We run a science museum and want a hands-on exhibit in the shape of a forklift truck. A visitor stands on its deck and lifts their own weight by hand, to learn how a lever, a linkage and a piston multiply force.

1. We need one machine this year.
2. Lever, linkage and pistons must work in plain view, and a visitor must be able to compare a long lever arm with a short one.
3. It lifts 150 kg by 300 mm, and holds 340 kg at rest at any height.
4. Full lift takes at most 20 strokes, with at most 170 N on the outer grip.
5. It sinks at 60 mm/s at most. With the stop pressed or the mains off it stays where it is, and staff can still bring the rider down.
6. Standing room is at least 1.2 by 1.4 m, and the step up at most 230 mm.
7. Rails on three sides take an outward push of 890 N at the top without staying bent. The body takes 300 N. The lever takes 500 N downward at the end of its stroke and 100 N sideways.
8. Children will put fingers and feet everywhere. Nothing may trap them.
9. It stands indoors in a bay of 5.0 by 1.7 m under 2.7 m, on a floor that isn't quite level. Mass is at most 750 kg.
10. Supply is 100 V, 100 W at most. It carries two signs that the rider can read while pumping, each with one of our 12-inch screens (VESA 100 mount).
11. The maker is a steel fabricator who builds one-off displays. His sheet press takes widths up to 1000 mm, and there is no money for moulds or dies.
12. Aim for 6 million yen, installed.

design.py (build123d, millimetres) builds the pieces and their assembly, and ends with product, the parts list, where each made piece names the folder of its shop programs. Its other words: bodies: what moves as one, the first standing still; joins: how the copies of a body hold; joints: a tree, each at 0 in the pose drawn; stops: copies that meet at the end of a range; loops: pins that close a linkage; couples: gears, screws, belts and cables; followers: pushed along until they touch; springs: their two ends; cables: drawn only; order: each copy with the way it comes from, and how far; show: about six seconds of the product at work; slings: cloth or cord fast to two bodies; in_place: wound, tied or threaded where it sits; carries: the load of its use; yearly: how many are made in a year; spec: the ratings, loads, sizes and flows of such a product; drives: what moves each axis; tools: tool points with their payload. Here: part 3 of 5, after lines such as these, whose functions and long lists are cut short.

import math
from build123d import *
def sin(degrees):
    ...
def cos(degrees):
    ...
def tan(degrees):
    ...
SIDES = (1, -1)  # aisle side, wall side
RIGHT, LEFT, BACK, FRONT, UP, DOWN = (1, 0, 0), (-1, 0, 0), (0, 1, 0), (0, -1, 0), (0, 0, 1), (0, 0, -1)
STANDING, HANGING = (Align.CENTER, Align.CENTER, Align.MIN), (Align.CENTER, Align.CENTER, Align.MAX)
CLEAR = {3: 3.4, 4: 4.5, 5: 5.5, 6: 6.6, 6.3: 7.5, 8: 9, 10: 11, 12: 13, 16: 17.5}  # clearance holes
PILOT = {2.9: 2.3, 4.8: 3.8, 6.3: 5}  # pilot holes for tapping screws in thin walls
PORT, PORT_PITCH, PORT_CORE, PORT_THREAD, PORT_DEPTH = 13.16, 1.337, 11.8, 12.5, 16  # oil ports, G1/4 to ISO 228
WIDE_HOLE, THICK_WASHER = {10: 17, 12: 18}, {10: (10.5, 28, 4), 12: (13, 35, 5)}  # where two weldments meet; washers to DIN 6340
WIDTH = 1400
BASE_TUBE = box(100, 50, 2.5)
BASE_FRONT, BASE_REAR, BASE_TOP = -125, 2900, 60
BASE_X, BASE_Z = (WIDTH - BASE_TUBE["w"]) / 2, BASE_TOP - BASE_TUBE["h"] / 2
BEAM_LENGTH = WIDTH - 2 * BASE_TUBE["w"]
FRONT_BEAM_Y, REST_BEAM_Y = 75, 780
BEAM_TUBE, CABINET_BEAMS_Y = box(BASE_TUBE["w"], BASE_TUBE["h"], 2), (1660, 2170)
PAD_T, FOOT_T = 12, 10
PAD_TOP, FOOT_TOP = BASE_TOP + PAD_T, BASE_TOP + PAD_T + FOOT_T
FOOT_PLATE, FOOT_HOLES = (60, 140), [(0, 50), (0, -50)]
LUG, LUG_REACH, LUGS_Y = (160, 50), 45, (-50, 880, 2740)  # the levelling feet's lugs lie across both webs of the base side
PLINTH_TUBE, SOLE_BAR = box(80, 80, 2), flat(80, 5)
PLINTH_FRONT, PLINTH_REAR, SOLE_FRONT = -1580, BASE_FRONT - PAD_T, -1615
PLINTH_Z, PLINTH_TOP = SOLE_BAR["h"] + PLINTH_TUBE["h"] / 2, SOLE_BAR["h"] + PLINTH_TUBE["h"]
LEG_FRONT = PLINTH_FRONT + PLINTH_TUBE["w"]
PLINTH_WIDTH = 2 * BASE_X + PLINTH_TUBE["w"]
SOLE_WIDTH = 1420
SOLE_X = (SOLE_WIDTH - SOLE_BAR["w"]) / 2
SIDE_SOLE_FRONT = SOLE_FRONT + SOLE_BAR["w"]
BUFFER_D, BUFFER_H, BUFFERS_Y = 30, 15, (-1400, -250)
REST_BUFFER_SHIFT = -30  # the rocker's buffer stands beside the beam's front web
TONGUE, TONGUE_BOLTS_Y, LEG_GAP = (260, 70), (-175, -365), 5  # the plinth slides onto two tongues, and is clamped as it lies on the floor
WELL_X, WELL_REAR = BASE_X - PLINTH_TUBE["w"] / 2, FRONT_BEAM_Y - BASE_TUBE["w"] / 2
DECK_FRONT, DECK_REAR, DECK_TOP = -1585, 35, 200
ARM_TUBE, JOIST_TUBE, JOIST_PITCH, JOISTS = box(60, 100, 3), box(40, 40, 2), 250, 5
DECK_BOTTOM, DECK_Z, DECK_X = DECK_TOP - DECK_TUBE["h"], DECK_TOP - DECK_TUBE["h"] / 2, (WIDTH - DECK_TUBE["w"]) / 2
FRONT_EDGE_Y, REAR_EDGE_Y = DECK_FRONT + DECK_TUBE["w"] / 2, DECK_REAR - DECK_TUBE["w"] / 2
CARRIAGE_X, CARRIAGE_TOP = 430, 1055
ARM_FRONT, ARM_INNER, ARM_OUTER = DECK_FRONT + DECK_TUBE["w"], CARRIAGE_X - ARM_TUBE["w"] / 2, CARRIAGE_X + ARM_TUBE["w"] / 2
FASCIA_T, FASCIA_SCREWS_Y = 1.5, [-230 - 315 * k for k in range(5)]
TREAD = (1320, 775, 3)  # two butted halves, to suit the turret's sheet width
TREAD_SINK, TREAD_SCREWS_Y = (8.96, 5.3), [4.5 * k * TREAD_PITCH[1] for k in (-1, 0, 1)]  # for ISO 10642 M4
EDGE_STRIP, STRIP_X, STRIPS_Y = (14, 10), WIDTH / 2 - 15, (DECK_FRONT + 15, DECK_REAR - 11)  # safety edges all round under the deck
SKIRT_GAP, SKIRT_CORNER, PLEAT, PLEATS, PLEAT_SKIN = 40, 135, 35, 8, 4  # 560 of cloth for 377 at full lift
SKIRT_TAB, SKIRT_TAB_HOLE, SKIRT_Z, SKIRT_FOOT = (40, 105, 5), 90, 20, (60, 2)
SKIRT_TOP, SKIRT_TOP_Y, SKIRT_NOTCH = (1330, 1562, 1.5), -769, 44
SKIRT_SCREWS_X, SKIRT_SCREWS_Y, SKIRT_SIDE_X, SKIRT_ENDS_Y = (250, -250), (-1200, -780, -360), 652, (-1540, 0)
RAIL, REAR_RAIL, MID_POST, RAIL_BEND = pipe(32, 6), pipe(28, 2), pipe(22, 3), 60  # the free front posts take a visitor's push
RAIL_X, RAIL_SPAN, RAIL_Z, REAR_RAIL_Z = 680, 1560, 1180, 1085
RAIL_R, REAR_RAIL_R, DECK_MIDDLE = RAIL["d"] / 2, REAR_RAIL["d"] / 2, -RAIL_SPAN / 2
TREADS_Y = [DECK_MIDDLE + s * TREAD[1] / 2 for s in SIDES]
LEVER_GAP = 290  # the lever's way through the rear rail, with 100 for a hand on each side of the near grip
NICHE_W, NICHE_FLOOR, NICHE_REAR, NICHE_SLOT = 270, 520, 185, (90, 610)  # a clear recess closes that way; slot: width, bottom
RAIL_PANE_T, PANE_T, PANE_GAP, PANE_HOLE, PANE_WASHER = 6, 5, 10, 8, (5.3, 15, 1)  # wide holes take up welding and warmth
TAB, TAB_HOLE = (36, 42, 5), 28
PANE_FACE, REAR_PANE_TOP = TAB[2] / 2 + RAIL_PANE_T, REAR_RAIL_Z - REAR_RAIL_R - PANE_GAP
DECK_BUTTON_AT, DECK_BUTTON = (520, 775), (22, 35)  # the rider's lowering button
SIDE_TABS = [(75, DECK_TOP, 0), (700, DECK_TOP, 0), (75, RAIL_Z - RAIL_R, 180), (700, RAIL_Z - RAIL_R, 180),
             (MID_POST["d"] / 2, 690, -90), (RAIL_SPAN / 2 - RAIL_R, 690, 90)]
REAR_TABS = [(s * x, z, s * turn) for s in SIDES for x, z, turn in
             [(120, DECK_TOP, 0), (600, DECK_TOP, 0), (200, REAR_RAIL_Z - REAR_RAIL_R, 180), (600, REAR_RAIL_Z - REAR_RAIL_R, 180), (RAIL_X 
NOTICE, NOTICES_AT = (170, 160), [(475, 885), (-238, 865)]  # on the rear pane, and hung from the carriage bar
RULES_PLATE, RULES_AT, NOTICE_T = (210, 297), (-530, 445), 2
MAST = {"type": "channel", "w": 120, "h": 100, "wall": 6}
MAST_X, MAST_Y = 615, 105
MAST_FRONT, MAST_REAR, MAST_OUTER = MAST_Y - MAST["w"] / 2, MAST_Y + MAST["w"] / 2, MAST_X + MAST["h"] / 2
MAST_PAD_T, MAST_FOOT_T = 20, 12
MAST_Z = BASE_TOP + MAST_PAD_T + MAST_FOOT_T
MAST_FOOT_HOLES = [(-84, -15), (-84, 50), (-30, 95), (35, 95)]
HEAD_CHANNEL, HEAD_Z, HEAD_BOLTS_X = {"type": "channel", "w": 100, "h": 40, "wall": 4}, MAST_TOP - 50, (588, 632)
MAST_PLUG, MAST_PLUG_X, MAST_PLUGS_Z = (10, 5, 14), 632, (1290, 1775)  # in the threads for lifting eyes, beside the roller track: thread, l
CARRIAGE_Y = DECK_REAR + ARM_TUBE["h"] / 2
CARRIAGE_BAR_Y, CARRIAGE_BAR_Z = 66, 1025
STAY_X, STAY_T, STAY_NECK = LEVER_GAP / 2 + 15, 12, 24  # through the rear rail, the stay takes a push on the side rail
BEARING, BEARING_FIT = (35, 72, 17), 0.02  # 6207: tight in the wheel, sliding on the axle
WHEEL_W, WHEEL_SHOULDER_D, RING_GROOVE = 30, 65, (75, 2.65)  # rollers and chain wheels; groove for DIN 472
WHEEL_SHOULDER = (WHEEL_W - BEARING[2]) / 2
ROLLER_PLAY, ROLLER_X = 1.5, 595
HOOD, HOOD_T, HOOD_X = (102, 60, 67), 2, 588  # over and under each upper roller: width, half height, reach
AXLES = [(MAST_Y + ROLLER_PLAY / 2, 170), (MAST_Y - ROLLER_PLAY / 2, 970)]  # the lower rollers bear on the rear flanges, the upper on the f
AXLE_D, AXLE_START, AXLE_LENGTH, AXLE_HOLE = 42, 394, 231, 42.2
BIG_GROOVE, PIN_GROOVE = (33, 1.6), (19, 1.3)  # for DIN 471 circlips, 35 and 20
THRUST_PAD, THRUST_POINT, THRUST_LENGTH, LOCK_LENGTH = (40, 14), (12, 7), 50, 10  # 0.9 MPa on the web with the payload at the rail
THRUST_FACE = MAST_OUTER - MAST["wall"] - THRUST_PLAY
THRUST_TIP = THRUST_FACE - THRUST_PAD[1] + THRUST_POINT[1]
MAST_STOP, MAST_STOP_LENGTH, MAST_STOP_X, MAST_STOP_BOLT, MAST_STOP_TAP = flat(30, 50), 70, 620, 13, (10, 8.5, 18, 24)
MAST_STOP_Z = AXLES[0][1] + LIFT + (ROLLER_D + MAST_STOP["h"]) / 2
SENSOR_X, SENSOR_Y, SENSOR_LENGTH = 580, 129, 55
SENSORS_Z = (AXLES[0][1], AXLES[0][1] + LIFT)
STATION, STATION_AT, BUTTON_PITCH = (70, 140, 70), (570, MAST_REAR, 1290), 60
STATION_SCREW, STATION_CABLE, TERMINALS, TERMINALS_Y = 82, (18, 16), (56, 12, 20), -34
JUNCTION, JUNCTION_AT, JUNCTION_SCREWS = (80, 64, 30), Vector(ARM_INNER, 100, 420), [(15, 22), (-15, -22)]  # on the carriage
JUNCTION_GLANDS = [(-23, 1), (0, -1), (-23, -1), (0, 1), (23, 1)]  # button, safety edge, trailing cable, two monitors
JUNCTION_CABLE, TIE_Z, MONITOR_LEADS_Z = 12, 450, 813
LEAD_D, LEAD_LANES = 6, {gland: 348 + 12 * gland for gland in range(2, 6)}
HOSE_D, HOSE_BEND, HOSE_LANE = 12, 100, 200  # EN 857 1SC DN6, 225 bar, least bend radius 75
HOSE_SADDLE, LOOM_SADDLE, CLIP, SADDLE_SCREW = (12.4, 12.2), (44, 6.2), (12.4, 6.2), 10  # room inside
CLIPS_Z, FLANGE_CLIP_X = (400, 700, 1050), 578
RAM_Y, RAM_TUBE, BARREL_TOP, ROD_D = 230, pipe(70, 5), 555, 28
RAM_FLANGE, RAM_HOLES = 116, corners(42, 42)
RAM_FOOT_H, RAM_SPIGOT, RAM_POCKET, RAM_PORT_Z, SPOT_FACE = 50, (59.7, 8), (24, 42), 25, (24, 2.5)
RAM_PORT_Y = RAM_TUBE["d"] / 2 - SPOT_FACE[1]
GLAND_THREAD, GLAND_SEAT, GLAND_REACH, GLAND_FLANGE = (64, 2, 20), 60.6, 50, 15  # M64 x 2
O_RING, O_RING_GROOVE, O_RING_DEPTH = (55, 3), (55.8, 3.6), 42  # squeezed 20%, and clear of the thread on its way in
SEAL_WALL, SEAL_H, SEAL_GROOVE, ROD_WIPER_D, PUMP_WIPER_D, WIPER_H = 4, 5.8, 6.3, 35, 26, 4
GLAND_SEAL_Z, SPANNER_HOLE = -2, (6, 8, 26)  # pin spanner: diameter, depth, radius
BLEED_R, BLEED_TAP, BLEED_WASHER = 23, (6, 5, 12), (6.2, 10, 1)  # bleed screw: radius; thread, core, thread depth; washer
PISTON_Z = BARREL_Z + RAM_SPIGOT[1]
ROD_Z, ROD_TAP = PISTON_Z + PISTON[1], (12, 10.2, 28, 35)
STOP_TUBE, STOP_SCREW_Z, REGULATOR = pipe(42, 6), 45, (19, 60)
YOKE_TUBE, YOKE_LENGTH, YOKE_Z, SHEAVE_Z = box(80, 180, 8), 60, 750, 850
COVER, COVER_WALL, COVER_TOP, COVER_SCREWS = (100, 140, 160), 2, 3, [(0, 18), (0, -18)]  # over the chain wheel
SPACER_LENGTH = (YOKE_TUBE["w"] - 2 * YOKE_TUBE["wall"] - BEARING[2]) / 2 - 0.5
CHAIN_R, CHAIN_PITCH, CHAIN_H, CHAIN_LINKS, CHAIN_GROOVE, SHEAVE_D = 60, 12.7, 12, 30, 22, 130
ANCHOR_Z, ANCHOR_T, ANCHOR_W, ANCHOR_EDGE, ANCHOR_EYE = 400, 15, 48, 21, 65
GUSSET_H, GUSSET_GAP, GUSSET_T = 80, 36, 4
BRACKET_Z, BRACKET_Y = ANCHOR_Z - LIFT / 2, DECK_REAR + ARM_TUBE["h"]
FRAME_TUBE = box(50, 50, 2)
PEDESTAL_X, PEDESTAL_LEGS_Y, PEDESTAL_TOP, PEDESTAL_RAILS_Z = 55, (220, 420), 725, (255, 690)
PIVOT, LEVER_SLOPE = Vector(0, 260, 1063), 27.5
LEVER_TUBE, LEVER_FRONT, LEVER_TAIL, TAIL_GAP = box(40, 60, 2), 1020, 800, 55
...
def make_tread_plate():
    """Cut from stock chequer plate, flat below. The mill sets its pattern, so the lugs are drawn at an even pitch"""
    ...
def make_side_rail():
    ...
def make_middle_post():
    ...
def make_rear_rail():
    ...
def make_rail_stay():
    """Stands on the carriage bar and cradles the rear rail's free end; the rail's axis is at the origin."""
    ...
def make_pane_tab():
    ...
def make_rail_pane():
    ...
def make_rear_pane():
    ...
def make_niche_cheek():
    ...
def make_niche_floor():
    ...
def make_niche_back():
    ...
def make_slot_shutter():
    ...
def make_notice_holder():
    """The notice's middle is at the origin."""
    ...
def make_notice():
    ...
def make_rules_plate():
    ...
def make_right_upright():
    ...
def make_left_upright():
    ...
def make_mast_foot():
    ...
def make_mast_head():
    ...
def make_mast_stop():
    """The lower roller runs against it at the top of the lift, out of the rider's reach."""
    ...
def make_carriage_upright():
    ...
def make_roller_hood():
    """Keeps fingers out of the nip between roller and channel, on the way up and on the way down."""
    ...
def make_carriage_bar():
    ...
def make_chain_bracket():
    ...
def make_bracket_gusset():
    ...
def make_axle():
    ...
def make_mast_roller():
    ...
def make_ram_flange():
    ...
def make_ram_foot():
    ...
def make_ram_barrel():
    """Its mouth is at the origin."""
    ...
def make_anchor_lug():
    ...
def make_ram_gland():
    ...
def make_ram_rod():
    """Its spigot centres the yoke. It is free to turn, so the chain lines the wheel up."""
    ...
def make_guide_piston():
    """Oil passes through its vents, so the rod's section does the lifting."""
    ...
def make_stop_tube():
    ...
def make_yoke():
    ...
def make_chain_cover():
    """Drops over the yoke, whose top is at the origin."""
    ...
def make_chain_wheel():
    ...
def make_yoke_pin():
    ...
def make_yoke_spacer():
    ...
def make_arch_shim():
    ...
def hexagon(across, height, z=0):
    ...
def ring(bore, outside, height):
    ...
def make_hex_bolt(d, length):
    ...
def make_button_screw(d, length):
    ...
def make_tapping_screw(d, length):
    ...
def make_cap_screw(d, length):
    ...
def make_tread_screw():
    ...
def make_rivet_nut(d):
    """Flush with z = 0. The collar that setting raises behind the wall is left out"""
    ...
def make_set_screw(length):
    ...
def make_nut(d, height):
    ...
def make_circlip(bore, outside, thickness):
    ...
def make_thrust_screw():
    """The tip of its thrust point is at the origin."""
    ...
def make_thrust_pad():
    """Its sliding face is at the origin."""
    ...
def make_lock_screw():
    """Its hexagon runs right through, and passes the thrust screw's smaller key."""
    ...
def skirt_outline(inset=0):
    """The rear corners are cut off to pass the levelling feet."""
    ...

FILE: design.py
def make_skirt():
    step = (DECK_BOTTOM - SKIRT_TOP[2] - SKIRT_Z - SKIRT_FOOT[1]) / (2 * PLEATS)
    outside, inside = ([Pos(0, 0, k * step) * skirt_outline(skin + PLEAT * (k % 2)) for k in range(2 * PLEATS + 1)] for skin in (0, PLEAT_SKIN))
    with BuildPart() as part:
        loft(outside, ruled=True)
        loft(inside, ruled=True, mode=Mode.SUBTRACT)
    return part.part


def make_skirt_foot_frame():
    width, thickness = SKIRT_FOOT
    with BuildPart() as part:
        extrude(skirt_outline(), amount=thickness)
        extrude(skirt_outline(width), amount=thickness, mode=Mode.SUBTRACT)
        with Locations(*[tab * Pos(0, SKIRT_TAB_HOLE) for tab in SKIRT_TABS]):
            Hole(CLEAR[6] / 2)
    return part.part


def make_skirt_top_frame():
    with BuildPart() as part:
        add(plate(SKIRT_TOP, SKIRT_TOP[2], SKIRT_FIXINGS, CLEAR[6], radius=25, centre=(0, SKIRT_TOP_Y)))
        extrude(skirt_outline(PLEAT), amount=SKIRT_TOP[2], mode=Mode.SUBTRACT)
        with Locations(*[(s * BASE_X, y) for s in SIDES for y in BUFFERS_Y]):
            Hole(SKIRT_NOTCH / 2)
    return part.part


def make_lip_seal(rod, wall):
    """A U-cup whose lips look down."""
    outer = rod + 2 * wall
    with BuildPart() as part:
        revolve(half_section([(outer + 0.6, 0), (outer, SEAL_H)], [(rod - 0.6, 0), (rod, SEAL_H)]), Axis.Z)
        revolve(band(rod + 2, outer - 2, 0, SEAL_H / 2), Axis.Z, mode=Mode.SUBTRACT)
    return part.part


def make_o_ring():
    with BuildPart() as part:
        Torus(sum(O_RING) / 2, O_RING[1] / 2)
    return part.part


def make_chain_end():
    """An anchor bolt with the run of leaf chain that stays straight; z = 0 is the underside of its lug."""
    with BuildPart() as part:
        with Locations((0, 0, -25)):
            Cylinder(12 / 2, ANCHOR_EYE, align=STANDING)
        with Locations((0, 0, ANCHOR_EYE - 25)):
            Box(12.4, 14, 31, align=STANDING)
        for first, leaves in ((0, [(-8.2, 2), (-2, 4), (6.2, 2)]), (1, [(-6.2, 4.2), (2, 4.2)])):
            for x, thickness in leaves:
                with BuildSketch(Plane.YZ.offset(x)):
                    with Locations(*[(0, ANCHOR_EYE + (k + 0.5) * CHAIN_PITCH) for k in range(first, CHAIN_LINKS, 2)]):
                        SlotCenterToCenter(CHAIN_PITCH, CHAIN_H - 0.4 - first, rotation=90)
                extrude(amount=thickness)
    return part.part


def make_buffer():
    with BuildPart() as part:
        Cylinder(BUFFER_D / 2, BUFFER_H, align=STANDING)
        Cylinder(6 / 2, 12, align=HANGING)
    return part.part


def make_levelling_foot():
    with BuildPart() as part:
        revolve(half_section([(60, 0), (60, 6), (24, 16), (12, 16), (12, 84)]), Axis.Z)
        add(hexagon(14, 8, 16))
    return part.part


def make_end_plug(stock):
    """A plastic plug whose flange lies above z = 0. Its ribs are drawn as they lie in the tube"""
    with BuildPart() as part:
        end = section(stock).face()
        extrude(Face(end.outer_wire()), amount=3, dir=UP)
        extrude(Face(end.inner_wires()[0]), amount=10, dir=DOWN)
    return part.part


def make_rail_cap():
    d = REAR_RAIL["d"]
    spigot = d - 2 * REAR_RAIL["wall"] - 0.3
    with BuildPart() as part:
        revolve(half_section([(spigot, -10), (spigot, 0), (d, 0), (d, 2), (d - 2, 3)]), Axis.Z)
    return part.part


def make_mast_plug():
    d, length, head = MAST_PLUG
    with BuildPart() as part:
        revolve(half_section([(d, -length), (d, 0), (head, 0), (head, 0.5), (head - 3, 1.5)]), Axis.Z)
        add(hexagon(5, 5, -2), mode=Mode.SUBTRACT)
    return part.part


def make_grommet():
    bore, hole, flange = GROMMET
    wall, lip = SIGN_BAR["wall"], 2
    with BuildPart() as part:
        revolve(band(bore, flange, -wall - lip, wall + 2 * lip), Axis.Z)
        revolve(band(hole, flange, -wall, wall), Axis.Z, mode=Mode.SUBTRACT)
    return part.part


def make_knob():
    """The stud's tip is at the origin."""
    with BuildPart() as part:
        revolve(half_section([(6, 0), (6, 16), (18, 16), (18, 24), (40, 28), (40, 42), (34, 46)]), Axis.Z)
        with PolarLocations(24, 6):
            Hole(7)
    return part.part


def make_port_plug():
    with BuildPart() as part:
        revolve(half_section([(PORT, -PLUG_REACH), (PORT, 0), (18, 0), (18, 4)]), Axis.Z)
        add(hexagon(6, 6, -2), mode=Mode.SUBTRACT)
    return part.part


def make_hose_end():
    with BuildPart() as part:
        revolve(half_section([(PORT, -PLUG_REACH), (PORT, 0), (17, 0), (17, HOSE_END)]), Axis.Z)
        add(hexagon(19, 7))
        Hole(6 / 2)
    return part.part

def make_flow_regulator():
    """Limits the oil that leaves a ram. Its spool and spring are left out"""
    with BuildPart() as part:
        add(hexagon(*REGULATOR))
        Cylinder(PORT / 2, PLUG_REACH, align=HANGING)
        with Locations((0, 0, REGULATOR[1])):
            Hole(6 / 2)
            Hole(PORT / 2, PORT_THREAD)
    return part.part


def make_port_cap(port, d, height):
    """A breather or a sight glass."""
    with BuildPart() as part:
        revolve(half_section([(port, -PLUG_REACH), (port, 0), (d, 0), (d, height - 3), (d - 6, height)]), Axis.Z)
    return part.part


def make_cartridge(head_d=0, head_h=0):
    """A screw-in valve: nose, ported cage, thread, hexagon, and its coil or adjuster. Its two seals are left out"""
    nose, cage = 1 - CAVITY_NOSE[1], 1 - CAVITY[3]
    with BuildPart() as part:
        revolve(half_section([(CAVITY_NOSE[0] - 0.1, nose), (CAVITY_NOSE[0] - 0.1, cage), (14, cage), (14, -CARTRIDGE_THREAD),
                              (CAVITY[0], -CARTRIDGE_THREAD), (CAVITY[0], 12)]), Axis.Z)
        add(hexagon(24, 10))
        if head_d:
            revolve(half_section([(head_d, 12), (head_d, head_h), (12, head_h), (12, head_h + 10)]), Axis.Z)
    return part.part


def make_sign_pillar():
    with BuildPart() as part:
        add(hexagon(10, SIGN_RIM["h"]))
        Cylinder(5 / 2, 8, align=HANGING)
        with Locations((0, 0, SIGN_RIM["h"])):
            Hole(5 / 2, 12)
    return part.part


def make_monitor():
    with BuildPart() as part:
        Box(*MONITOR, align=STANDING)
        with BuildSketch(Plane.XY.offset(MONITOR[2])):
            RectangleRounded(SCREEN[0] - 2, SCREEN[1] - 2, 2)
        extrude(amount=3)
        with Locations(*VESA_HOLES):
            Hole(4 / 2, 9)
        with Locations(MONITOR_PLUG):
            Cylinder(6, MONITOR_PLUG_REACH, align=HANGING)
    return part.part


def make_button_station():
    """A two-hole enclosure with its terminal strip and back plate; z points away from the mast, x toward the middle of the machine."""
    gland = make_cable_gland()
    with BuildPart() as part:
        Box(*STATION, align=STANDING)
        with Locations((0, 0, 3)):
            Box(*[size - 6 for size in STATION], align=STANDING, mode=Mode.SUBTRACT)
        Box(STATION[0], 2 * STATION_SCREW + 20, 4, align=STANDING)
        with Locations((0, TERMINALS_Y)):
            Box(*TERMINALS, align=STANDING)
        with Locations(*[(STATION_AT[0] - SENSOR_X, s * STATION_SCREW) for s in SIDES]):
            Hole(CLEAR[5] / 2)
        with Locations(*[facing((STATION[0] / 2, s * BUTTON_PITCH / 2, STATION[2] / 2), RIGHT) for s in SIDES]):
            Hole(22 / 2, 5)
        with Locations(facing((STATION_CABLE[0], -STATION[1] / 2, STATION_CABLE[1]), FRONT)):
            Hole(12 / 2, 5)
            add(gland)
    return part.part


def make_junction_box():
    gland = make_cable_gland()
    with BuildPart() as part:
        Box(*JUNCTION, align=STANDING)
        with Locations(*[facing((x, end * JUNCTION[1] / 2, JUNCTION_CABLE), (0, end, 0)) for x, end in JUNCTION_GLANDS]):
            add(gland)
        with Locations(*[(x, y, JUNCTION[2]) for x, y in JUNCTION_SCREWS]):
            CounterBoreHole(CLEAR[3] / 2, 3.5, JUNCTION[2] - 3)
    return part.part


def make_deck_button():
    d, length = DECK_BUTTON
    with BuildPart() as part:
        revolve(half_section([(d, -length), (d, 0), (d + 3, 0), (d + 3, 1), (d, 2)]), Axis.Z)
    return part.part


def make_saddle(room, foot, screwed=False):
    """Bridges cables or a hose that run along y."""
    width, height = room
    with BuildPart() as part:
        Box(width + 2 * foot, 16, 1, align=STANDING)
        Box(width + 2, 16, height + 1, align=STANDING)
        Box(width, 16, height, align=STANDING, mode=Mode.SUBTRACT)
        if screwed:
            with Locations(*[(s * (width / 2 + SADDLE_SCREW), 0) for s in SIDES]):
                Hole(CLEAR[5] / 2)
    return part.part


def make_cable_tie():
    """Round the ram's barrel, with an eye for the trailing cable."""
    eye = (ARM_INNER - JUNCTION_CABLE - CARRIAGE_X, 0)
    with BuildPart() as part:
        with BuildSketch():
            Circle(RAM_TUBE["d"] / 2 + 1.2)
            with Locations(eye):
                Circle(6.5)
                Circle(LEAD_D / 2 + 0.1, mode=Mode.SUBTRACT)
            Circle(RAM_TUBE["d"] / 2, mode=Mode.SUBTRACT)
        extrude(amount=5)
    return part.part


def make_push_button(head_d, head_h):
    with BuildPart() as part:
        revolve(half_section([(22, -40), (22, 0), (29, 0), (29, 6), (20, 6), (20, head_h - 12), (head_d, head_h - 12), (head_d, head_h - 4), (head_d - 10, head_h)]), Axis.Z)
    return part.part


def make_limit_switch():
    with BuildPart() as part:
        Cylinder(12 / 2, SENSOR_LENGTH, align=STANDING)
    return part.part


def make_safety_edge(length):
    with BuildPart() as part:
        with BuildSketch() as outline:
            Rectangle(*EDGE_STRIP, align=(Align.CENTER, Align.MAX))
            fillet(outline.vertices().group_by(Axis.Y)[0], 4)
        extrude(amount=length)
    return part.part


def make_cable_gland():
    with BuildPart() as part:
        revolve(half_section([(12, -8), (12, 5.5), (16.7, 5.5), (16.7, 16), (12, 22)]), Axis.Z)
        add(hexagon(15, 3.5))
        Hole(3.1)
    return part.part


def make_din_rail():
    with BuildPart() as part:
        with BuildSketch(Plane.YZ):
            Polygon((0, 0), (13.5, 0), (13.5, 6.5), (17.5, 6.5), (17.5, 7.5), (12.5, 7.5), (12.5, 1), (0, 1), align=None)
            mirror(about=Plane.YZ)
        extrude(amount=DIN_RAIL_LENGTH / 2, both=True)
        with Locations(*DIN_SCREWS):
            Hole(CLEAR[5] / 2)
    return part.part


def make_rail_unit(size):
    """A housing whose clip hooks under the lips of the top-hat rail."""
    with BuildPart() as part:
        with Locations((0, 0, 4)):
            Box(*size, align=STANDING)
            Box(size[0], 34, 3.5, align=STANDING, mode=Mode.SUBTRACT)
        with Locations((0, 0, 6.5)):
            Box(size[0], 35, 1, align=STANDING, mode=Mode.SUBTRACT)
        with Locations(*[(0, s * size[1] / 2, size[2] + 4) for s in SIDES]):
            Box(size[0], 40, 30, mode=Mode.SUBTRACT)
    return part.part


def make_mains_inlet():
    with BuildPart() as part:
        add(plate((58, 50), 3, [(0, INLET_SCREW), (0, -INLET_SCREW)], CLEAR[3]))
        Box(INLET_CUT[0] - 0.6, INLET_CUT[1] - 0.6, INLET_DEPTH, align=HANGING)
        with Locations((-9, 0, 3)):
            Box(24, 17, 16, align=HANGING, mode=Mode.SUBTRACT)
        with Locations((15, 0, 3)):
            Box(11, 18, 4, align=STANDING)
    return part.part


def make_inlet_box():
    """An insulating box on two feet, with a gland opposite the inlet, whose seat is at the origin."""
    gland, wall = make_cable_gland(), INLET_WALL
    with BuildPart() as part:
        Box(*INLET_BOX, align=HANGING)
        with Locations(facing((0, -INLET_BOX[1] / 2, -INLET_BOX[2] / 2), BACK)):
            add(plate(INLET_PAD, wall, INLET_BOX_SCREWS, CLEAR[5]))
        with Locations((0, 0, -wall)):
            Box(*[size - 2 * wall for size in INLET_BOX], align=HANGING, mode=Mode.SUBTRACT)
        Box(*INLET_CUT, 4 * wall, mode=Mode.SUBTRACT)
        with Locations((0, INLET_SCREW), (0, -INLET_SCREW)):
            Hole(PILOT[2.9] / 2, 2 * wall)
        with Locations(facing((0, 0, -INLET_BOX[2]), DOWN)):
            Hole(12 / 2, 2 * wall)
            add(gland)
    return part.part


# ---------------------------------------------------------------- places

FLIPPED = Rot(180, 0, 0)


def handed(side):
    """No turn on the aisle side, half a turn about z on the wall side."""
    return Rot(0, 0, 90 - 90 * side)


def lying(side, x, y, z, thickness):
    """A plate with its underside at z, turned over on the wall side."""
    return Pos(x, y, z) if side > 0 else Pos(-x, y, z + thickness) * Rot(0, 180, 0)


def cheeks(point, gap, thickness=FORK_T):
    """Two upright plates, one on each side of a gap."""
    return [facing(Vector(point) + Vector(x, 0, 0), RIGHT) for x in (gap / 2, -gap / 2 - thickness)]


def on_lever(ahead):
    """A place on the lever's axis, z toward the grip."""
    way = Vector(0, -cos(LEVER_SLOPE), sin(LEVER_SLOPE))
    return facing(PIVOT + way * ahead, way)


def spots(place, points, z=0):
    return [place * Pos(x, y, z) for x, y in points]


BUFFER_SEATS = [*[Pos(s * BASE_X, y, PLINTH_TOP) for s in SIDES for y in BUFFERS_Y], Pos(0, REST_BEAM_Y + REST_BUFFER_SHIFT, BASE_TOP), facing(STOP_SEAT, -STOP_WAY)]
TREAD_FIXINGS = [(s * CARRIAGE_X, middle + y) for s in SIDES for middle in TREADS_Y for y in TREAD_SCREWS_Y]
GUARD_FEET = [Pos(s * GUARD_X, y, 0) for y in (ARCH_Y, REAR_PILLAR_Y) for s in SIDES]
TANK_FOOT = Pos(TANK_AT.X, TANK_STEM_Y, 0) * Rot(0, 0, 90)
FOOT_FIXINGS = [spot for foot in [*GUARD_FEET, TANK_FOOT] for spot in spots(foot, FOOT_HOLES, FOOT_TOP)]
ARCH_FIXINGS = [facing((s * GUARD_X, ARCH_FLANGE_Y + FOOT_T, z), BACK) for s in SIDES for z in ARCH_BOLTS_Z]
PLINTH_FIXINGS = [facing((s * WELL_X, y, PLINTH_Z), (-s, 0, 0)) for s in SIDES for y in TONGUE_BOLTS_Y]
SKIRT_TABS = [*[facing((s * WELL_X, y, 0), UP, (-s, 0, 0)) for s in SIDES for y in SKIRT_SCREWS_Y[::2]],
              *[facing((x, y, 0), UP, way) for y, way in ((LEG_FRONT, BACK), (WELL_REAR, FRONT)) for x in SKIRT_SCREWS_X]]
SKIRT_FIXINGS = [*[(s * SKIRT_SIDE_X, y) for s in SIDES for y in SKIRT_SCREWS_Y], *[(x, y) for y in SKIRT_ENDS_Y for x in SKIRT_SCREWS_X]]
SHROUD_SEAT = facing(STOP_BAR_AT + STOP_WAY * HALF_TUBE, STOP_WAY)
MAST_FEET = [(s * (MAST_X + x), MAST_Y + y) for s in SIDES for x, y in MAST_FOOT_HOLES]
LEVELLERS = [Pos(s * (BEAM_LENGTH / 2 - LUG_REACH), y, 0) * handed(s) for s in SIDES for y in LUGS_Y]
RAIL_BAYS = [facing((s * RAIL_X, DECK_MIDDLE, 0), way) for s in SIDES for way in (RIGHT, LEFT)]
RAIL_PANE_SIDES = (1, -1, -1, 1)  # the panes hang outside the tabs
REAR_BAY = facing((0, 0, 0), FRONT)
TABS = [(bay * Pos(u, z, 0) * Rot(0, 0, turn), side) for bay, side, tabs in
        [*zip(RAIL_BAYS, RAIL_PANE_SIDES, [SIDE_TABS] * 4), (REAR_BAY, 1, REAR_TABS)] for u, z, turn in tabs]
PANE_FIXINGS = [*[tab * Pos(0, TAB_HOLE, side * PANE_FACE) * Rot(90 - 90 * side, 0, 0) for tab, side in TABS],
                *[facing((s * (BODY_PANE_X + PANE_T), y, z), (s, 0, 0)) for s in SIDES for y, z in BODY_PANE_HOLES],
                *[facing((x, BODY_PANE_REAR + PANE_T, z), BACK) for x, z in TAIL_PANE_HOLES]]
HUNG_NOTICE = REAR_BAY * Pos(*NOTICES_AT[1], -CARRIAGE_BAR_Y - HALF_TUBE)
ROLLER_AXES = [facing((0, y, z), (s, 0, 0)) for s in SIDES for y, z in AXLES]
RAMS = [Pos(s * CARRIAGE_X, RAM_Y, 0) for s in SIDES]
SHEAVE_AXES = [facing((s * CARRIAGE_X, RAM_Y, SHEAVE_Z), (-s, 0, 0)) for s in SIDES]
WHEELS = [*[axis * Pos(0, 0, ROLLER_X) for axis in ROLLER_AXES], *[axis * Pos(0, 0, -WHEEL_W / 2) for axis in SHEAVE_AXES]]
ANCHORS = [ram * Pos(0, y, z) for y, z in ((CHAIN_R, ANCHOR_Z), (-CHAIN_R, BRACKET_Z)) for ram in RAMS]
LINK_WAY = (ROCKER_PIN - TAIL_PIN).normalized()
WIDE_PINS, NARROW_PINS = [PIVOT, ROCKER_PIVOT], [TAIL_PIN, ROCKER_PIN, PUMP_ROLLER]
PIN_JOINTS = [(p, LONG_BOSS, WIDE_FORK, WIDE_GRIP) for p in WIDE_PINS] + [(p, SHORT_BOSS, NARROW_FORK, NARROW_GRIP) for p in NARROW_PINS]
PIN_PLACES = [facing(p + Vector(fork / 2 + FORK_T, 0, 0), LEFT) for p, _, fork, _ in PIN_JOINTS]
COLLARS = [on_lever(ahead) for ahead in (NEAR_GRIP_AT - COLLAR[2], NEAR_GRIP_AT + NEAR_GRIP[2], FAR_GRIP_AT - COLLAR[2])]
COLLAR_SCREW = facing((0, -LEVER_TUBE["h"] / 2, COLLAR[2] / 2), FRONT)
BLOCK_AT = Pos(0, PUMP_Y, BLOCK_Z)
BLOCK_PORTS = [BLOCK_AT * facing(mouth, way) for mouth, way, _ in GALLERIES]
TANK_FRONT, TANK_BACK = facing(TANK_AT, FRONT), facing(TANK_AT + Vector(0, TANK_LENGTH, 0), BACK)
FILLER_AT = Pos(TANK_AT + Vector(0, TANK_LENGTH / 2, TANK["d"] / 2 + FILLER[1]))
RAM_PORTS = [ram * facing((0, RAM_PORT_Y, FOOT_TOP + RAM_PORT_Z), BACK) for ram in RAMS]
YOKE_FLOORS = [ram * Pos(0, 0, YOKE_Z + YOKE_TUBE["wall"]) for ram in RAMS]
YOKE_TOPS = [ram * Pos(0, 0, YOKE_Z + YOKE_TUBE["h"]) for ram in RAMS]
HOSE_ENDS = [*BLOCK_PORTS[:3], *[port * Pos(0, 0, REGULATOR[1]) for port in RAM_PORTS], TANK_BACK * Pos(*TANK_OUTLET, TANK_END_T)]
SLATS_Y = [ROOF_FRONT + k * (REAR_PILLAR_Y - ROOF_FRONT) / (SLATS - 1) for k in range(SLATS)]
HUB = facing((0, HUB_Y, HUB_Z), RIGHT)
SIGN_PLACES = [facing((0, SIGN_Y, z), FRONT) for z in SIGNS_Z]
SIGN_POSTS = [Pos(s * SIGN_POST_X, SIGN_Y + SIGN_POST["h"] / 2, SIGN_BOTTOM) for s in SIDES]
BUTTONS = [facing(STATION_AT, BACK) * facing((STATION[0] / 2, s * BUTTON_PITCH / 2, STATION[2] / 2), RIGHT) for s in SIDES]
SIGN_DEPTH = SIGN_BACK_T + SIGN_RIM["h"]
CABINET_AT = Pos(CABINET_X, CABINET_Y, BASE_TOP)
BOARD_AT, DIN_RAIL_AT = CABINET_AT * Pos(0, BOARD_Y, 0), CABINET_AT * Pos(0, DIN_RAIL_Y, CABINET_T)
INLET_AT, INLET_PAD_AT = facing((INLET_X, INLET_Y, INLET_Z), BACK), Pos(INLET_X, INLET_Y - INLET_BOX[2] / 2, BASE_TOP)
EARTH_STUDS = [*spots(CABINET_AT, EARTH_AT), CABINET_AT * Pos(*LID_STUD, CABINET[2] + CABINET_T) * Rot(0, 180, 0)]
CLIPS = [*[facing((FLANGE_CLIP_X, MAST_REAR, z), BACK) for z in CLIPS_Z],
         *[facing((CARRIAGE_X, BRACKET_Y, z), BACK, RIGHT) for z in (DECK_BUTTON_AT[1], MONITOR_LEADS_Z)]]
SIDE_STRIP_REAR, SIDE_STRIP_LENGTH = STRIPS_Y[1] - EDGE_STRIP[0] / 2, STRIPS_Y[1] - STRIPS_Y[0] - EDGE_STRIP[0]


# ---------------------------------------------------------------- words for the product


def copies(piece, *numbers):
    return [f"{piece}-{k}" for k in numbers]


def run(piece, first, last):
    return copies(piece, *range(first, last + 1))


def joined(how, these, those):
    """Each of these to each of those."""
    return [[a, b, how] for a in these for b in those]


def paired(how, these, those):
    return [[a, b, how] for a, b in zip(these, those, strict=True)]


def put(names, way=None, travel=60):
    step = {"put": [names] if isinstance(names, str) else names}
    return step if way is None else {**step, "from": list(way), "travel": travel}


def bring(names, *moves):
    """Pieces that come in by several straight moves, listed from their place outward."""
    return {**put(names), "path": [list(move) for move in moves]}


def group(name, *steps):
    return {"group": name, "steps": list(steps)}


def made(material, finish, *names):
    return {name: {"folder": name.lower().replace(" ", "_"), "material": material, "finish": finish} for name in names}


def thread(male, d, pitch, z0, z1, x=0, y=0):
    return {"male": male, "d": d, "pitch": pitch, "from": [x, y, z0], "to": [x, y, z1]}


def bought(name, finish, material, grams, *threads, **more):
    return {"bought": name, "finish": finish, "material": material, "grams": grams, **({"threads": list(threads)} if threads else {}), **more}


def hinge(name, on, moves, at, **more):
    return {"name": name, "type": "hinge", "on": on, "moves": moves, "at": list(at), "axis": list(RIGHT), **more}


def slide(name, moves, at, travel):
    return {"name": name, "type": "slide", "on": "frame", "moves": moves, "at": list(at), "axis": list(UP), "range": [0, travel]}


def cable(d, finish, points, bend=None, riding=()):
    """A cable along straight runs with round corners; riding names the bodies of its first few points."""
    points, bend = [Vector(p) for p in points], bend or 4 * d
    ways = [(b - a).normalized() for a, b in zip(points, points[1:])]
    through = [(0, points[0], ways[0])]
    for k, (before, after) in enumerate(zip(ways, ways[1:]), 1):
        reach = bend * tan(before.get_angle(after) / 2)
        through += [(k, points[k] - before * reach, before), (k, points[k] + after * reach, after)]
    through.append((len(ways), points[-1], ways[-1]))
    return {"d": d, "finish": finish, "through": [[riding[k] if k < len(riding) else "frame", list(p), list(way)] for k, p, way in through]}


def chain_wrap(side, ram):
    x, straight = side * CARRIAGE_X, ANCHOR_EYE + CHAIN_LINKS * CHAIN_PITCH
    over = [[ram, [x, RAM_Y - CHAIN_R * cos(a), SHEAVE_Z + CHAIN_R * sin(a)], [0, sin(a), cos(a)]] for a in range(0, 181, 45)]
    return {"d": CHAIN_H - 0.4, "finish": "blackened steel", "through": [
        ["platform", [x, RAM_Y - CHAIN_R, BRACKET_Z + straight], list(UP)], *over, ["frame", [x, RAM_Y + CHAIN_R, ANCHOR_Z + straight], list(DOWN)]]}


def hoses():
    right, left, suction, *rams, tank = [(place * Pos(0, 0, HOSE_END)).position for place in HOSE_ENDS]
    lane, drop, low, behind = HOSE_LANE, 1390, BASE_TOP + HOSE_D / 2, tank.Y + HOSE_BEND + 20
    to_ram = [[(s * lane, drop, right.Z), (s * lane, drop, low), (s * lane, 560, low), (ram.X, 560, ram.Z), ram] for s, ram in zip(SIDES, rams)]
    to_tank = [suction, (suction.X, 2000, suction.Z), (suction.X, behind, TANK_AT.Z), (380, behind, TANK_AT.Z), (tank.X, behind, tank.Z), tank]
    return [cable(HOSE_D, "black rubber", [right, (right.X, drop, right.Z), *to_ram[0]], HOSE_BEND),
            cable(HOSE_D, "black rubber", [left, (-lane, left.Y, left.Z), *to_ram[1]], HOSE_BEND), cable(HOSE_D, "white plastic", to_tank, HOSE_BEND)]


def from_header(gland, reach=52):
    """From a header on the board out through its gland."""
    x, y, z = CABINET_X + GLANDS_X[gland], CABINET_Y + BOARD_Y + HEADER_Y, BASE_TOP + GLAND_Z
    return [(x, y, BASE_TOP + BOARD_LIFT + BOARD[2] + HEADER_H), (x, y, z), (x, CABINET_FRONT - reach, z)]


def from_board(gland, lane_end):
    """Out of the cabinet, and forward over the cross beams."""
    lane, low = LEAD_LANES[gland], BASE_TOP + LEAD_D / 2
    return [*from_header(gland), (lane, 1010, BASE_TOP + GLAND_Z), (lane, 880, low), (lane, lane_end, low)]


def leads():
    """To the two valves, the two proximity switches and the button station."""
    low, rear, routes = BASE_TOP + LEAD_D / 2, SENSOR_Y + SENSOR_LENGTH, []
    for gland, (x, y), reach, lane, behind in zip((0, 1), (LOWERING_AT, UNLOADING_AT), (52, 64), (312, 300), (1732, 1720)):
        out, socket = from_header(gland, reach), (BLOCK_AT * Pos(x, y + VALVE_COIL[0] / 2, BLOCK[2] + 40)).position
        _, front, z = out[-1]
        routes.append([*out, (lane, front, z), (lane, behind, z), (lane, behind, socket.Z), (socket.X, behind, socket.Z), socket])
    for gland, x, y, turn, z in zip((2, 3), (-SENSOR_X, 30 - SENSOR_X), (490, 478), (330, 250), SENSORS_Z):
        routes.append([*from_board(gland, y), (x, y, low), (x, turn + 40, low), (-SENSOR_X, turn, z), (-SENSOR_X, rear, z)])
    below = (facing(STATION_AT, BACK) * Pos(STATION_CABLE[0], TERMINALS_Y - TERMINALS[1] / 2, STATION_CABLE[1])).position
    routes.append([*from_board(5, 440), (520, 400, low), (520, 260, low), *[(FLANGE_CLIP_X, MAST_REAR + LEAD_D / 2, z) for z in (200, 1090)],
                   (below.X, below.Y, 1160), below])
    return [cable(LEAD_D, "grey plastic", route, 20) for route in routes]


def deck_leads():
    """Button, safety edges and monitors meet in the junction box, and one cable hangs from it in a loop."""
    top, front, rear, *feeds = [(facing(JUNCTION_AT, LEFT) * Pos(x, end * JUNCTION[1] / 2, JUNCTION_CABLE)).position for x, end in JUNCTION_GLANDS]
    button = (REAR_BAY * Pos(*DECK_BUTTON_AT, PANE_FACE - DECK_BUTTON[1])).position
    x, behind, under, low = top.X, BRACKET_Y + LEAD_D / 2, DECK_BOTTOM - EDGE_STRIP[1] / 2, BASE_TOP + LEAD_D / 2
    carried = [[button, (button.X, behind, button.Z), (x, behind, button.Z), (x, behind, 700), (x, top.Y, 600), top],
               [(x, STRIPS_Y[1] + EDGE_STRIP[0] / 2, under), (x, front.Y, under), front]]
    for s, feed, sign, bar_z in zip(SIDES, feeds, SIGN_PLACES[::-1], SIGN_BARS_Z[::-1]):
        plug = (sign * Pos(*SCREEN_AT) * Pos(*MONITOR_PLUG, SIGN_BACK_T - MONITOR_PLUG_REACH)).position
        z, stay, turn = MONITOR_LEADS_Z - s * LEAD_D / 2, SIGN_STAY_X + s * LEAD_D / 2, (plug.Y + SIGN_BAR_FRONT) / 2
        carried.append([feed, (x, feed.Y, z), (x, behind, z), (stay, behind, z), (stay, behind, 1100), (stay, SIGN_BAR_Y, 1300), (stay, SIGN_BAR_Y, bar_z),
                        (GROMMET_X, SIGN_BAR_Y, bar_z), (GROMMET_X, turn, bar_z), (plug.X, turn, plug.Z), plug])
    trailing = [rear, (x, rear.Y, 200), (x, RAM_Y, 200), (x, RAM_Y, TIE_Z + 50), (x, 310, TIE_Z + 50), (x, 310, low), (x, 380, low), *from_board(4, 440)[::-1]]
    return [*[cable(LEAD_D, "grey plastic", route, 3 * LEAD_D, ["platform"] * len(route)) for route in carried],
            cable(LEAD_D, "grey plastic", trailing, 30, ["platform", RAM_NAMES[0], RAM_NAMES[0]])]


def wires():
    """The three-core cable from the inlet, and inside the cabinet its cores, breaker to supply, supply to board, and the lid's bond."""

    def at(x, y, z):
        return (CABINET_AT * Pos(x, y, z)).position

    def terminal(size, x, end):
        return at(x, DIN_RAIL_Y + end * (size[1] / 2 - 10), CABINET_T + size[2] - 11)

    def bridge(a, b, z):
        return [a, (a.X, a.Y, BASE_TOP + z), (b.X, b.Y, BASE_TOP + z), b]

    def core(shift, end):
        return [sheath + Vector(shift, 0, 0), sheath + Vector(shift, -20, 0), (end.X, end.Y + 30, BASE_TOP + 100), (end.X, end.Y, BASE_TOP + 100), end]

    sheath = Vector(INLET_X, CABINET_Y + 330, INLET_Z)
    found = [cable(LEAD_D, "black rubber", [(INLET_X, INLET_Y - INLET_DEPTH, INLET_Z), sheath])]
    for s, mains, low in zip(SIDES, ("brown plastic", "blue plastic"), ("black plastic", "red plastic")):
        pad = at(SUPPLY_HEADER[0] + 2.5 * s, BOARD_Y + SUPPLY_HEADER[1], BOARD_LIFT + BOARD[2] + HEADER_H)
        found += [cable(2.5, mains, core(1.5 * s, terminal(BREAKER, BREAKER_X + 9 * s, 1))),
                  cable(2.5, mains, bridge(terminal(BREAKER, BREAKER_X + 9 * s, -1), terminal(SUPPLY, SUPPLY_X + 9 * s, 1), 115)),
                  cable(2.5, low, bridge(terminal(SUPPLY, SUPPLY_X + 9 * s, -1), pad, 85))]
    lug, bond, lid = [(stud * Pos(0, -EARTH_LUG[0], CABINET_T + EARTH_WASHER[2] + EARTH_LUG[2])).position for stud in EARTH_STUDS]
    far = CABINET_Y + 450
    slack = [(bond.X, y, BASE_TOP + z) for y, z in ((bond.Y, 60), (far, 60), (far, 130), (lid.Y, 130))]
    return [*found, cable(2.5, "green plastic", core(0, lug)), cable(2.5, "green plastic", [bond, *slack, lid])]


if __name__ == "__main__":
    cross_beam, foot_plate, buffer = make_cross_beam(), make_foot_plate(), make_buffer()
    lock_nut, light_tapper, heavy_tapper = make_nut(12, 6), make_tapping_screw(4.8, 13), make_tapping_screw(6.3, 16)
    m5_screw, m10_bolt, nylon_washer = make_button_screw(5, 12), make_hex_bolt(10, 20), ring(5.3, 10, 1)

    def each(piece, places):
        return [place * piece for place in places]

    def on_washers(d, places):
        return [place * Pos(0, 0, THICK_WASHER[d][2]) for place in places]

    assembly = Compound(children=[
        *each(make_base_side(), [facing((s * BASE_X, BASE_FRONT, BASE_Z), BACK) for s in SIDES]),  # Base side
        *each(cross_beam, [facing((-BEAM_LENGTH / 2, y, BASE_Z), RIGHT) for y in (FRONT_BEAM_Y, RAM_Y, PEDESTAL_LEGS_Y[1], BASE_REAR - BASE_TUBE["w"] / 2)]),  # Cross beam
        facing((-BEAM_LENGTH / 2, REST_BEAM_Y, BASE_Z), RIGHT) * make_rest_beam(),  # Rest beam-1
        *each(make_cabinet_beam(), [facing((-BEAM_LENGTH / 2, y, BASE_Z), RIGHT) for y in CABINET_BEAMS_Y]),  # Cabinet beam
        *each(make_foot_pad(), [foot * Pos(0, 0, BASE_TOP) for foot in [*GUARD_FEET, TANK_FOOT]]),  # Foot pad
        *each(make_mast_pad(), [lying(s, MAST_X, MAST_Y, BASE_TOP, MAST_PAD_T) for s in SIDES]),  # Mast pad
        *each(make_ram_pad(), [ram * Pos(0, 0, BASE_TOP) for ram in RAMS]),  # Ram pad
        *each(make_levelling_lug(), [lug * Pos(0, 0, BASE_TOP) for lug in LEVELLERS]),  # Levelling lug
        *each(make_levelling_foot(), LEVELLERS),  # Levelling foot
        *each(lock_nut, [lug * Pos(0, 0, PAD_TOP) for lug in LEVELLERS]),  # Foot nut
        *each(make_end_plug(BASE_TUBE), [facing((s * BASE_X, BASE_REAR, BASE_Z), BACK) for s in SIDES]),  # Base plug

        *each(make_plinth_leg(), [facing((s * BASE_X, LEG_FRONT, PLINTH_Z), BACK) * handed(s) for s in SIDES]),  # Plinth leg
        facing((-PLINTH_WIDTH / 2, (PLINTH_FRONT + LEG_FRONT) / 2, PLINTH_Z), RIGHT) * make_plinth_front(),  # Plinth front-1
        *each(make_end_plug(PLINTH_TUBE), [facing((s * PLINTH_WIDTH / 2, (PLINTH_FRONT + LEG_FRONT) / 2, PLINTH_Z), (s, 0, 0)) for s in SIDES]),  # Plinth plug
        *each(make_side_sole(), [facing((s * SOLE_X, SIDE_SOLE_FRONT, SOLE_BAR["h"] / 2), BACK) for s in SIDES]),  # Side sole
        facing((-SOLE_WIDTH / 2, (SOLE_FRONT + SIDE_SOLE_FRONT) / 2, SOLE_BAR["h"] / 2), RIGHT) * make_front_sole(),  # Front sole-1
        *each(make_joint_plate(), [facing((s * BASE_X, PLINTH_REAR, PLINTH_Z), BACK) for s in SIDES]),  # Joint plate
        *each(make_plinth_tongue(), cheeks((0, PLINTH_REAR, PLINTH_Z), 2 * (WELL_X + PLINTH_TUBE["wall"]), PAD_T)),  # Plinth tongue
        *each(ring(*THICK_WASHER[12]), PLINTH_FIXINGS),  # Plinth washer
        *each(make_hex_bolt(12, 20), on_washers(12, PLINTH_FIXINGS)),  # Plinth bolt
        *each(make_skirt_tab(), [tab * Pos(0, 0, SKIRT_Z - SKIRT_TAB[2]) for tab in SKIRT_TABS]),  # Skirt tab
        Pos(0, 0, SKIRT_Z) * make_skirt_foot_frame(),  # Skirt foot frame-1
        Pos(0, 0, SKIRT_Z + SKIRT_FOOT[1]) * make_skirt(),  # Skirt-1
        Pos(0, 0, DECK_BOTTOM - SKIRT_TOP[2]) * make_skirt_top_frame(),  # Skirt top frame-1
        *each(make_button_screw(5, 8), [tab * Pos(0, SKIRT_TAB_HOLE, SKIRT_Z + SKIRT_FOOT[1]) for tab in SKIRT_TABS]),  # Skirt foot screw
        *each(light_tapper, [spot * FLIPPED for spot in spots(Pos(), SKIRT_FIXINGS, DECK_BOTTOM - SKIRT_TOP[2])]),  # Skirt top screw
        *each(ring(*THICK_WASHER[10]), FOOT_FIXINGS),  # Foot washer
        *each(make_hex_bolt(10, 25), on_washers(10, FOOT_FIXINGS)),  # Foot bolt
        *each(make_rivet_nut(6), BUFFER_SEATS),  # Buffer nut
        *each(buffer, BUFFER_SEATS[:4]),  # Deck buffer
        BUFFER_SEATS[4] * buffer,  # Rocker buffer-1
        BUFFER_SEATS[5] * buffer,  # Lever buffer-1

        facing((MAST_OUTER, MAST_Y, MAST_Z), UP, LEFT) * make_right_upright(),  # Right upright-1
        facing((-MAST_OUTER, MAST_Y, MAST_Z), UP, RIGHT) * make_left_upright(),  # Left upright-1
        *each(make_mast_foot(), [lying(s, MAST_X, MAST_Y, MAST_Z - MAST_FOOT_T, MAST_FOOT_T) for s in SIDES]),  # Mast foot
        *each(make_hex_bolt(16, 30), spots(Pos(), MAST_FEET, MAST_Z)),  # Mast bolt
        facing((-MAST_OUTER, MAST_REAR, HEAD_Z), RIGHT, BACK) * make_mast_head(),  # Mast head-1
        *each(m10_bolt, [facing((s * x, MAST_REAR + HEAD_CHANNEL["wall"], HEAD_Z), BACK) for s in SIDES for x in HEAD_BOLTS_X]),  # Head bolt
        *each(make_mast_stop(), [facing((s * MAST_STOP_X, MAST_REAR - MAST["wall"] - MAST_STOP_LENGTH, MAST_STOP_Z), BACK) for s in SIDES]),  # Mast stop
        *each(m10_bolt, [facing((s * MAST_STOP_X, MAST_REAR, MAST_STOP_Z + k * MAST_STOP_BOLT), BACK) for s in SIDES for k in SIDES]),  # Stop bolt
        *each(make_mast_plug(), [facing((s * MAST_PLUG_X, MAST_FRONT, z), FRONT) for s in SIDES for z in MAST_PLUGS_Z]),  # Mast plug
        *each(make_arch_shim(), [facing((s * GUARD_X, MAST_REAR, ARCH_FLANGE_Z), BACK) for s in SIDES]),  # Arch shim
        *each(ring(*THICK_WASHER[10]), ARCH_FIXINGS),  # Arch washer
        *each(make_hex_bolt(10, 35), on_washers(10, ARCH_FIXINGS)),  # Arch bolt
        *each(make_nut(10, 8.4), [facing((s * x, MAST_REAR - MAST["wall"], HEAD_Z), FRONT) for s in SIDES for x in HEAD_BOLTS_X]),  # Head nut
        *each(make_nut(10, 8.4), [facing((s * GUARD_X, MAST_REAR - MAST["wall"], z), FRONT) for s in SIDES for z in ARCH_BOLTS_Z]),  # Arch nut

        *each(make_deck_side(), [facing((s * DECK_X, FRONT_EDGE_Y, DECK_Z), BACK) * handed(s) for s in SIDES]),  # Deck side
        facing((-DECK_X, FRONT_EDGE_Y, DECK_Z), RIGHT) * make_deck_front(),  # Deck front-1
        *each(make_deck_corner(), [facing((s * ARM_OUTER, REAR_EDGE_Y, DECK_Z), (s, 0, 0)) * handed(s) for s in SIDES]),  # Deck corner
        facing((-ARM_INNER, REAR_EDGE_Y, DECK_Z), RIGHT) * make_deck_rear(),  # Deck rear-1
        *each(make_deck_arm(), [facing((s * CARRIAGE_X, ARM_FRONT, DECK_Z), BACK) for s in SIDES]),  # Deck arm
        *each(make_joist(), [facing((-ARM_INNER, DECK_MIDDLE + (k - JOISTS // 2) * JOIST_PITCH, DECK_TOP - JOIST_TUBE["h"] / 2), RIGHT) for k in range(JOISTS)]),  # Joist
        *each(make_tread_plate(), [Pos(0, y, DECK_TOP) for y in TREADS_Y]),  # Tread plate
        *each(make_rivet_nut(4), spots(Pos(), TREAD_FIXINGS, DECK_TOP)),  # Tread nut
        *each(make_tread_screw(), spots(Pos(), TREAD_FIXINGS, DECK_TOP + TREAD[2])),  # Tread screw
        *each(make_fascia(), cheeks((0, 0, DECK_Z), WIDTH, FASCIA_T)),  # Fascia
        *each(light_tapper, [facing((s * (WIDTH / 2 + FASCIA_T), y, DECK_Z), (s, 0, 0)) for s in SIDES for y in FASCIA_SCREWS_Y]),  # Fascia screw
        *each(make_safety_edge(SIDE_STRIP_LENGTH), [facing((s * STRIP_X, SIDE_STRIP_REAR, DECK_BOTTOM), FRONT) for s in SIDES]),  # Side safety edge
        facing((-STRIP_X, STRIPS_Y[0], DECK_BOTTOM), RIGHT) * make_safety_edge(2 * STRIP_X),  # Front safety edge-1
        facing((-STRIP_X, STRIPS_Y[1], DECK_BOTTOM), RIGHT) * make_safety_edge(2 * STRIP_X),  # Rear safety edge-1
        *each(make_side_rail(), [Pos(s * RAIL_X, -RAIL_SPAN, DECK_BOTTOM) for s in SIDES]),  # Side rail
        *each(make_middle_post(), [Pos(s * RAIL_X, DECK_MIDDLE, DECK_BOTTOM) for s in SIDES]),  # Middle post
        *each(make_rear_rail(), [facing((s * LEVER_GAP / 2, 0, REAR_RAIL_Z), (s, 0, 0)) for s in SIDES]),  # Rear rail
        *each(make_rail_cap(), [facing((s * LEVER_GAP / 2, 0, REAR_RAIL_Z), (-s, 0, 0)) for s in SIDES]),  # Rail cap
        *each(make_rail_stay(), cheeks((0, 0, REAR_RAIL_Z), 2 * STAY_X, STAY_T)),  # Rail stay
        *each(make_pane_tab(), [tab * Pos(0, 0, -TAB[2] / 2) for tab, _ in TABS]),  # Pane tab
        *each(make_rail_pane(), [bay * Pos(0, 0, (side * (TAB[2] + RAIL_PANE_T) - RAIL_PANE_T) / 2) for bay, side in zip(RAIL_BAYS, RAIL_PANE_SIDES)]),  # Rail pane
        REAR_BAY * Pos(0, 0, TAB[2] / 2) * make_rear_pane(),  # Rear pane-1
        *each(make_niche_cheek(), cheeks((0, 0, 0), NICHE_W, RAIL_PANE_T)),  # Niche cheek
        Pos(0, 0, NICHE_FLOOR - RAIL_PANE_T) * make_niche_floor(),  # Niche floor-1
        facing((0, NICHE_REAR, 0), FRONT) * make_niche_back(),  # Niche back-1
        facing((0, PEDESTAL_LEGS_Y[0] - HALF_TUBE, 0), FRONT) * make_slot_shutter(),  # Slot shutter-1
        HUNG_NOTICE * Pos(0, 0, -PANE_T) * make_notice_holder(),  # Notice holder-1
        *each(make_notice(), [REAR_BAY * Pos(*NOTICES_AT[0], PANE_FACE), HUNG_NOTICE]),  # Notice
        REAR_BAY * Pos(*RULES_AT, PANE_FACE) * make_rules_plate(),  # Rules plate-1
        *each(ring(*PANE_WASHER), PANE_FIXINGS),  # Pane washer
        *each(m5_screw, [fixing * Pos(0, 0, 1) for fixing in PANE_FIXINGS[:len(TABS)]]),  # Pane screw
        *each(light_tapper, [fixing * Pos(0, 0, 1) for fixing in PANE_FIXINGS[len(TABS):]]),  # Body screw
        *each(make_carriage_upright(), [Pos(s * CARRIAGE_X, CARRIAGE_Y, DECK_BOTTOM) for s in SIDES]),  # Carriage upright
        *each(make_end_plug(ARM_TUBE), [Pos(s * CARRIAGE_X, CARRIAGE_Y, CARRIAGE_TOP) for s in SIDES]),  # Upright plug
        *each(make_carriage_bar(), [facing((s * LEVER_GAP / 2, CARRIAGE_BAR_Y, CARRIAGE_BAR_Z), (s, 0, 0)) for s in SIDES]),  # Carriage bar
        *each(make_end_plug(FRAME_TUBE), [facing((s * LEVER_GAP / 2, CARRIAGE_BAR_Y, CARRIAGE_BAR_Z), (-s, 0, 0)) for s in SIDES]),  # Bar plug
        *each(make_chain_bracket(), [Pos(s * CARRIAGE_X, BRACKET_Y, BRACKET_Z) for s in SIDES]),  # Chain bracket
        *each(make_bracket_gusset(), [place for s in SIDES for place in cheeks((s * CARRIAGE_X, BRACKET_Y, BRACKET_Z + ANCHOR_T), GUSSET_GAP, GUSSET_T)]),  # Bracket gusset
        *each(make_axle(), [axis * Pos(0, 0, AXLE_START) for axis in ROLLER_AXES]),  # Axle
        *each(make_roller_hood(), [axis * Pos(0, 0, HOOD_X) for axis in ROLLER_AXES[1::2]]),  # Roller hood
        *each(make_thrust_screw(), [axis * Pos(0, 0, THRUST_TIP) for axis in ROLLER_AXES]),  # Thrust screw
        *each(make_thrust_pad(), [axis * Pos(0, 0, THRUST_FACE) for axis in ROLLER_AXES]),  # Thrust pad
        *each(make_lock_screw(), [axis * Pos(0, 0, THRUST_TIP - THRUST_LENGTH) for axis in ROLLER_AXES]),  # Lock screw
        *each(make_mast_roller(), WHEELS[:4]),  # Mast roller
        *each(make_chain_wheel(), WHEELS[4:]),  # Chain wheel
        *each(ring(BEARING[0], 47, BEARING[2]), [wheel * Pos(0, 0, WHEEL_SHOULDER) for wheel in WHEELS]),  # Bearing inner ring
        *each(ring(47.1, BEARING[1], BEARING[2]), [wheel * Pos(0, 0, WHEEL_SHOULDER) for wheel in WHEELS]),  # Bearing outer ring
        *each(make_circlip(64, RING_GROOVE[0], 2.5), [wheel * Pos(0, 0, WHEEL_SHOULDER + BEARING[2]) for wheel in WHEELS]),  # Bore circlip
        *each(make_circlip(BIG_GROOVE[0], 41, 1.5), [wheel * Pos(0, 0, WHEEL_SHOULDER + BEARING[2]) for wheel in WHEELS[:4]]),  # Axle circlip

        *each(make_ram_flange(), [ram * Pos(0, 0, PAD_TOP) for ram in RAMS]),  # Ram flange
        *each(m10_bolt, [spot for ram in RAMS for spot in spots(ram, RAM_HOLES, FOOT_TOP)]),  # Ram bolt
        *each(make_ram_foot(), [ram * Pos(0, 0, FOOT_TOP) for ram in RAMS]),  # Ram foot
        *each(make_ram_barrel(), [ram * Pos(0, 0, BARREL_TOP) for ram in RAMS]),  # Ram barrel
        *each(make_anchor_lug(), [ram * Pos(0, 0, ANCHOR_Z) for ram in RAMS]),  # Anchor lug
        *each(make_ram_gland(), [ram * Pos(0, 0, BARREL_TOP) for ram in RAMS]),  # Ram gland
        *each(ring(*BLEED_WASHER), [ram * Pos(0, BLEED_R, BARREL_TOP + GLAND_FLANGE) for ram in RAMS]),  # Bleed washer
        *each(make_hex_bolt(6, 10), [ram * Pos(0, BLEED_R, BARREL_TOP + GLAND_FLANGE + BLEED_WASHER[2]) for ram in RAMS]),  # Bleed screw
        *each(make_o_ring(), [ram * Pos(0, 0, BARREL_TOP - O_RING_DEPTH) for ram in RAMS]),  # Gland O-ring
        *each(make_lip_seal(ROD_D, SEAL_WALL), [ram * Pos(0, 0, BARREL_TOP + GLAND_SEAL_Z + SEAL_GROOVE - SEAL_H) for ram in RAMS]),  # Rod seal
        *each(ring(ROD_D, ROD_WIPER_D, WIPER_H), [ram * Pos(0, 0, BARREL_TOP + GLAND_FLANGE - WIPER_H) for ram in RAMS]),  # Rod wiper
        *each(make_ram_rod(), [ram * Pos(0, 0, ROD_Z) for ram in RAMS]),  # Ram rod
        *each(make_guide_piston(), [ram * Pos(0, 0, PISTON_Z) for ram in RAMS]),  # Guide piston
        *each(make_hex_bolt(12, 45), [ram * Pos(0, 0, PISTON_Z) * FLIPPED for ram in RAMS]),  # Piston bolt
        *each(make_stop_tube(), [ram * Pos(0, 0, ROD_Z) for ram in RAMS]),  # Stop tube
        *each(make_set_screw(8), [ram * facing((ROD_D / 2 + 8, 0, ROD_Z + STOP_SCREW_Z), RIGHT) for ram in RAMS]),  # Stop screw
        *each(make_yoke(), [ram * facing((0, -YOKE_LENGTH / 2, YOKE_Z + YOKE_TUBE["h"] / 2), BACK) for ram in RAMS]),  # Yoke
        *each(ring(*THICK_WASHER[12]), YOKE_FLOORS),  # Yoke washer
        *each(make_cap_screw(12, 30), on_washers(12, YOKE_FLOORS)),  # Yoke bolt
        *each(make_yoke_pin(), [axis * Pos(0, 0, -YOKE_TUBE["w"] / 2) for axis in SHEAVE_AXES]),  # Yoke pin
        *each(make_yoke_spacer(), [axis * Pos(0, 0, z) for axis in SHEAVE_AXES for z in (BEARING[2] / 2, -BEARING[2] / 2 - SPACER_LENGTH)]),  # Yoke spacer
        *each(make_circlip(BIG_GROOVE[0], 41, 1.5), [axis * Pos(0, 0, SHEAVE_GRIP - YOKE_TUBE["w"] / 2) for axis in SHEAVE_AXES]),  # Yoke circlip
        *each(make_chain_cover(), YOKE_TOPS),  # Chain cover
        *each(make_button_screw(5, 10), [spot for top in YOKE_TOPS for spot in spots(top, COVER_SCREWS, COVER_TOP)]),  # Cover screw
        *each(make_flow_regulator(), RAM_PORTS),  # Flow regulator
        *each(make_chain_end(), ANCHORS),  # Chain end
        *each(lock_nut, [anchor * Pos(0, 0, ANCHOR_T) for anchor in ANCHORS]),  # Anchor lock nut
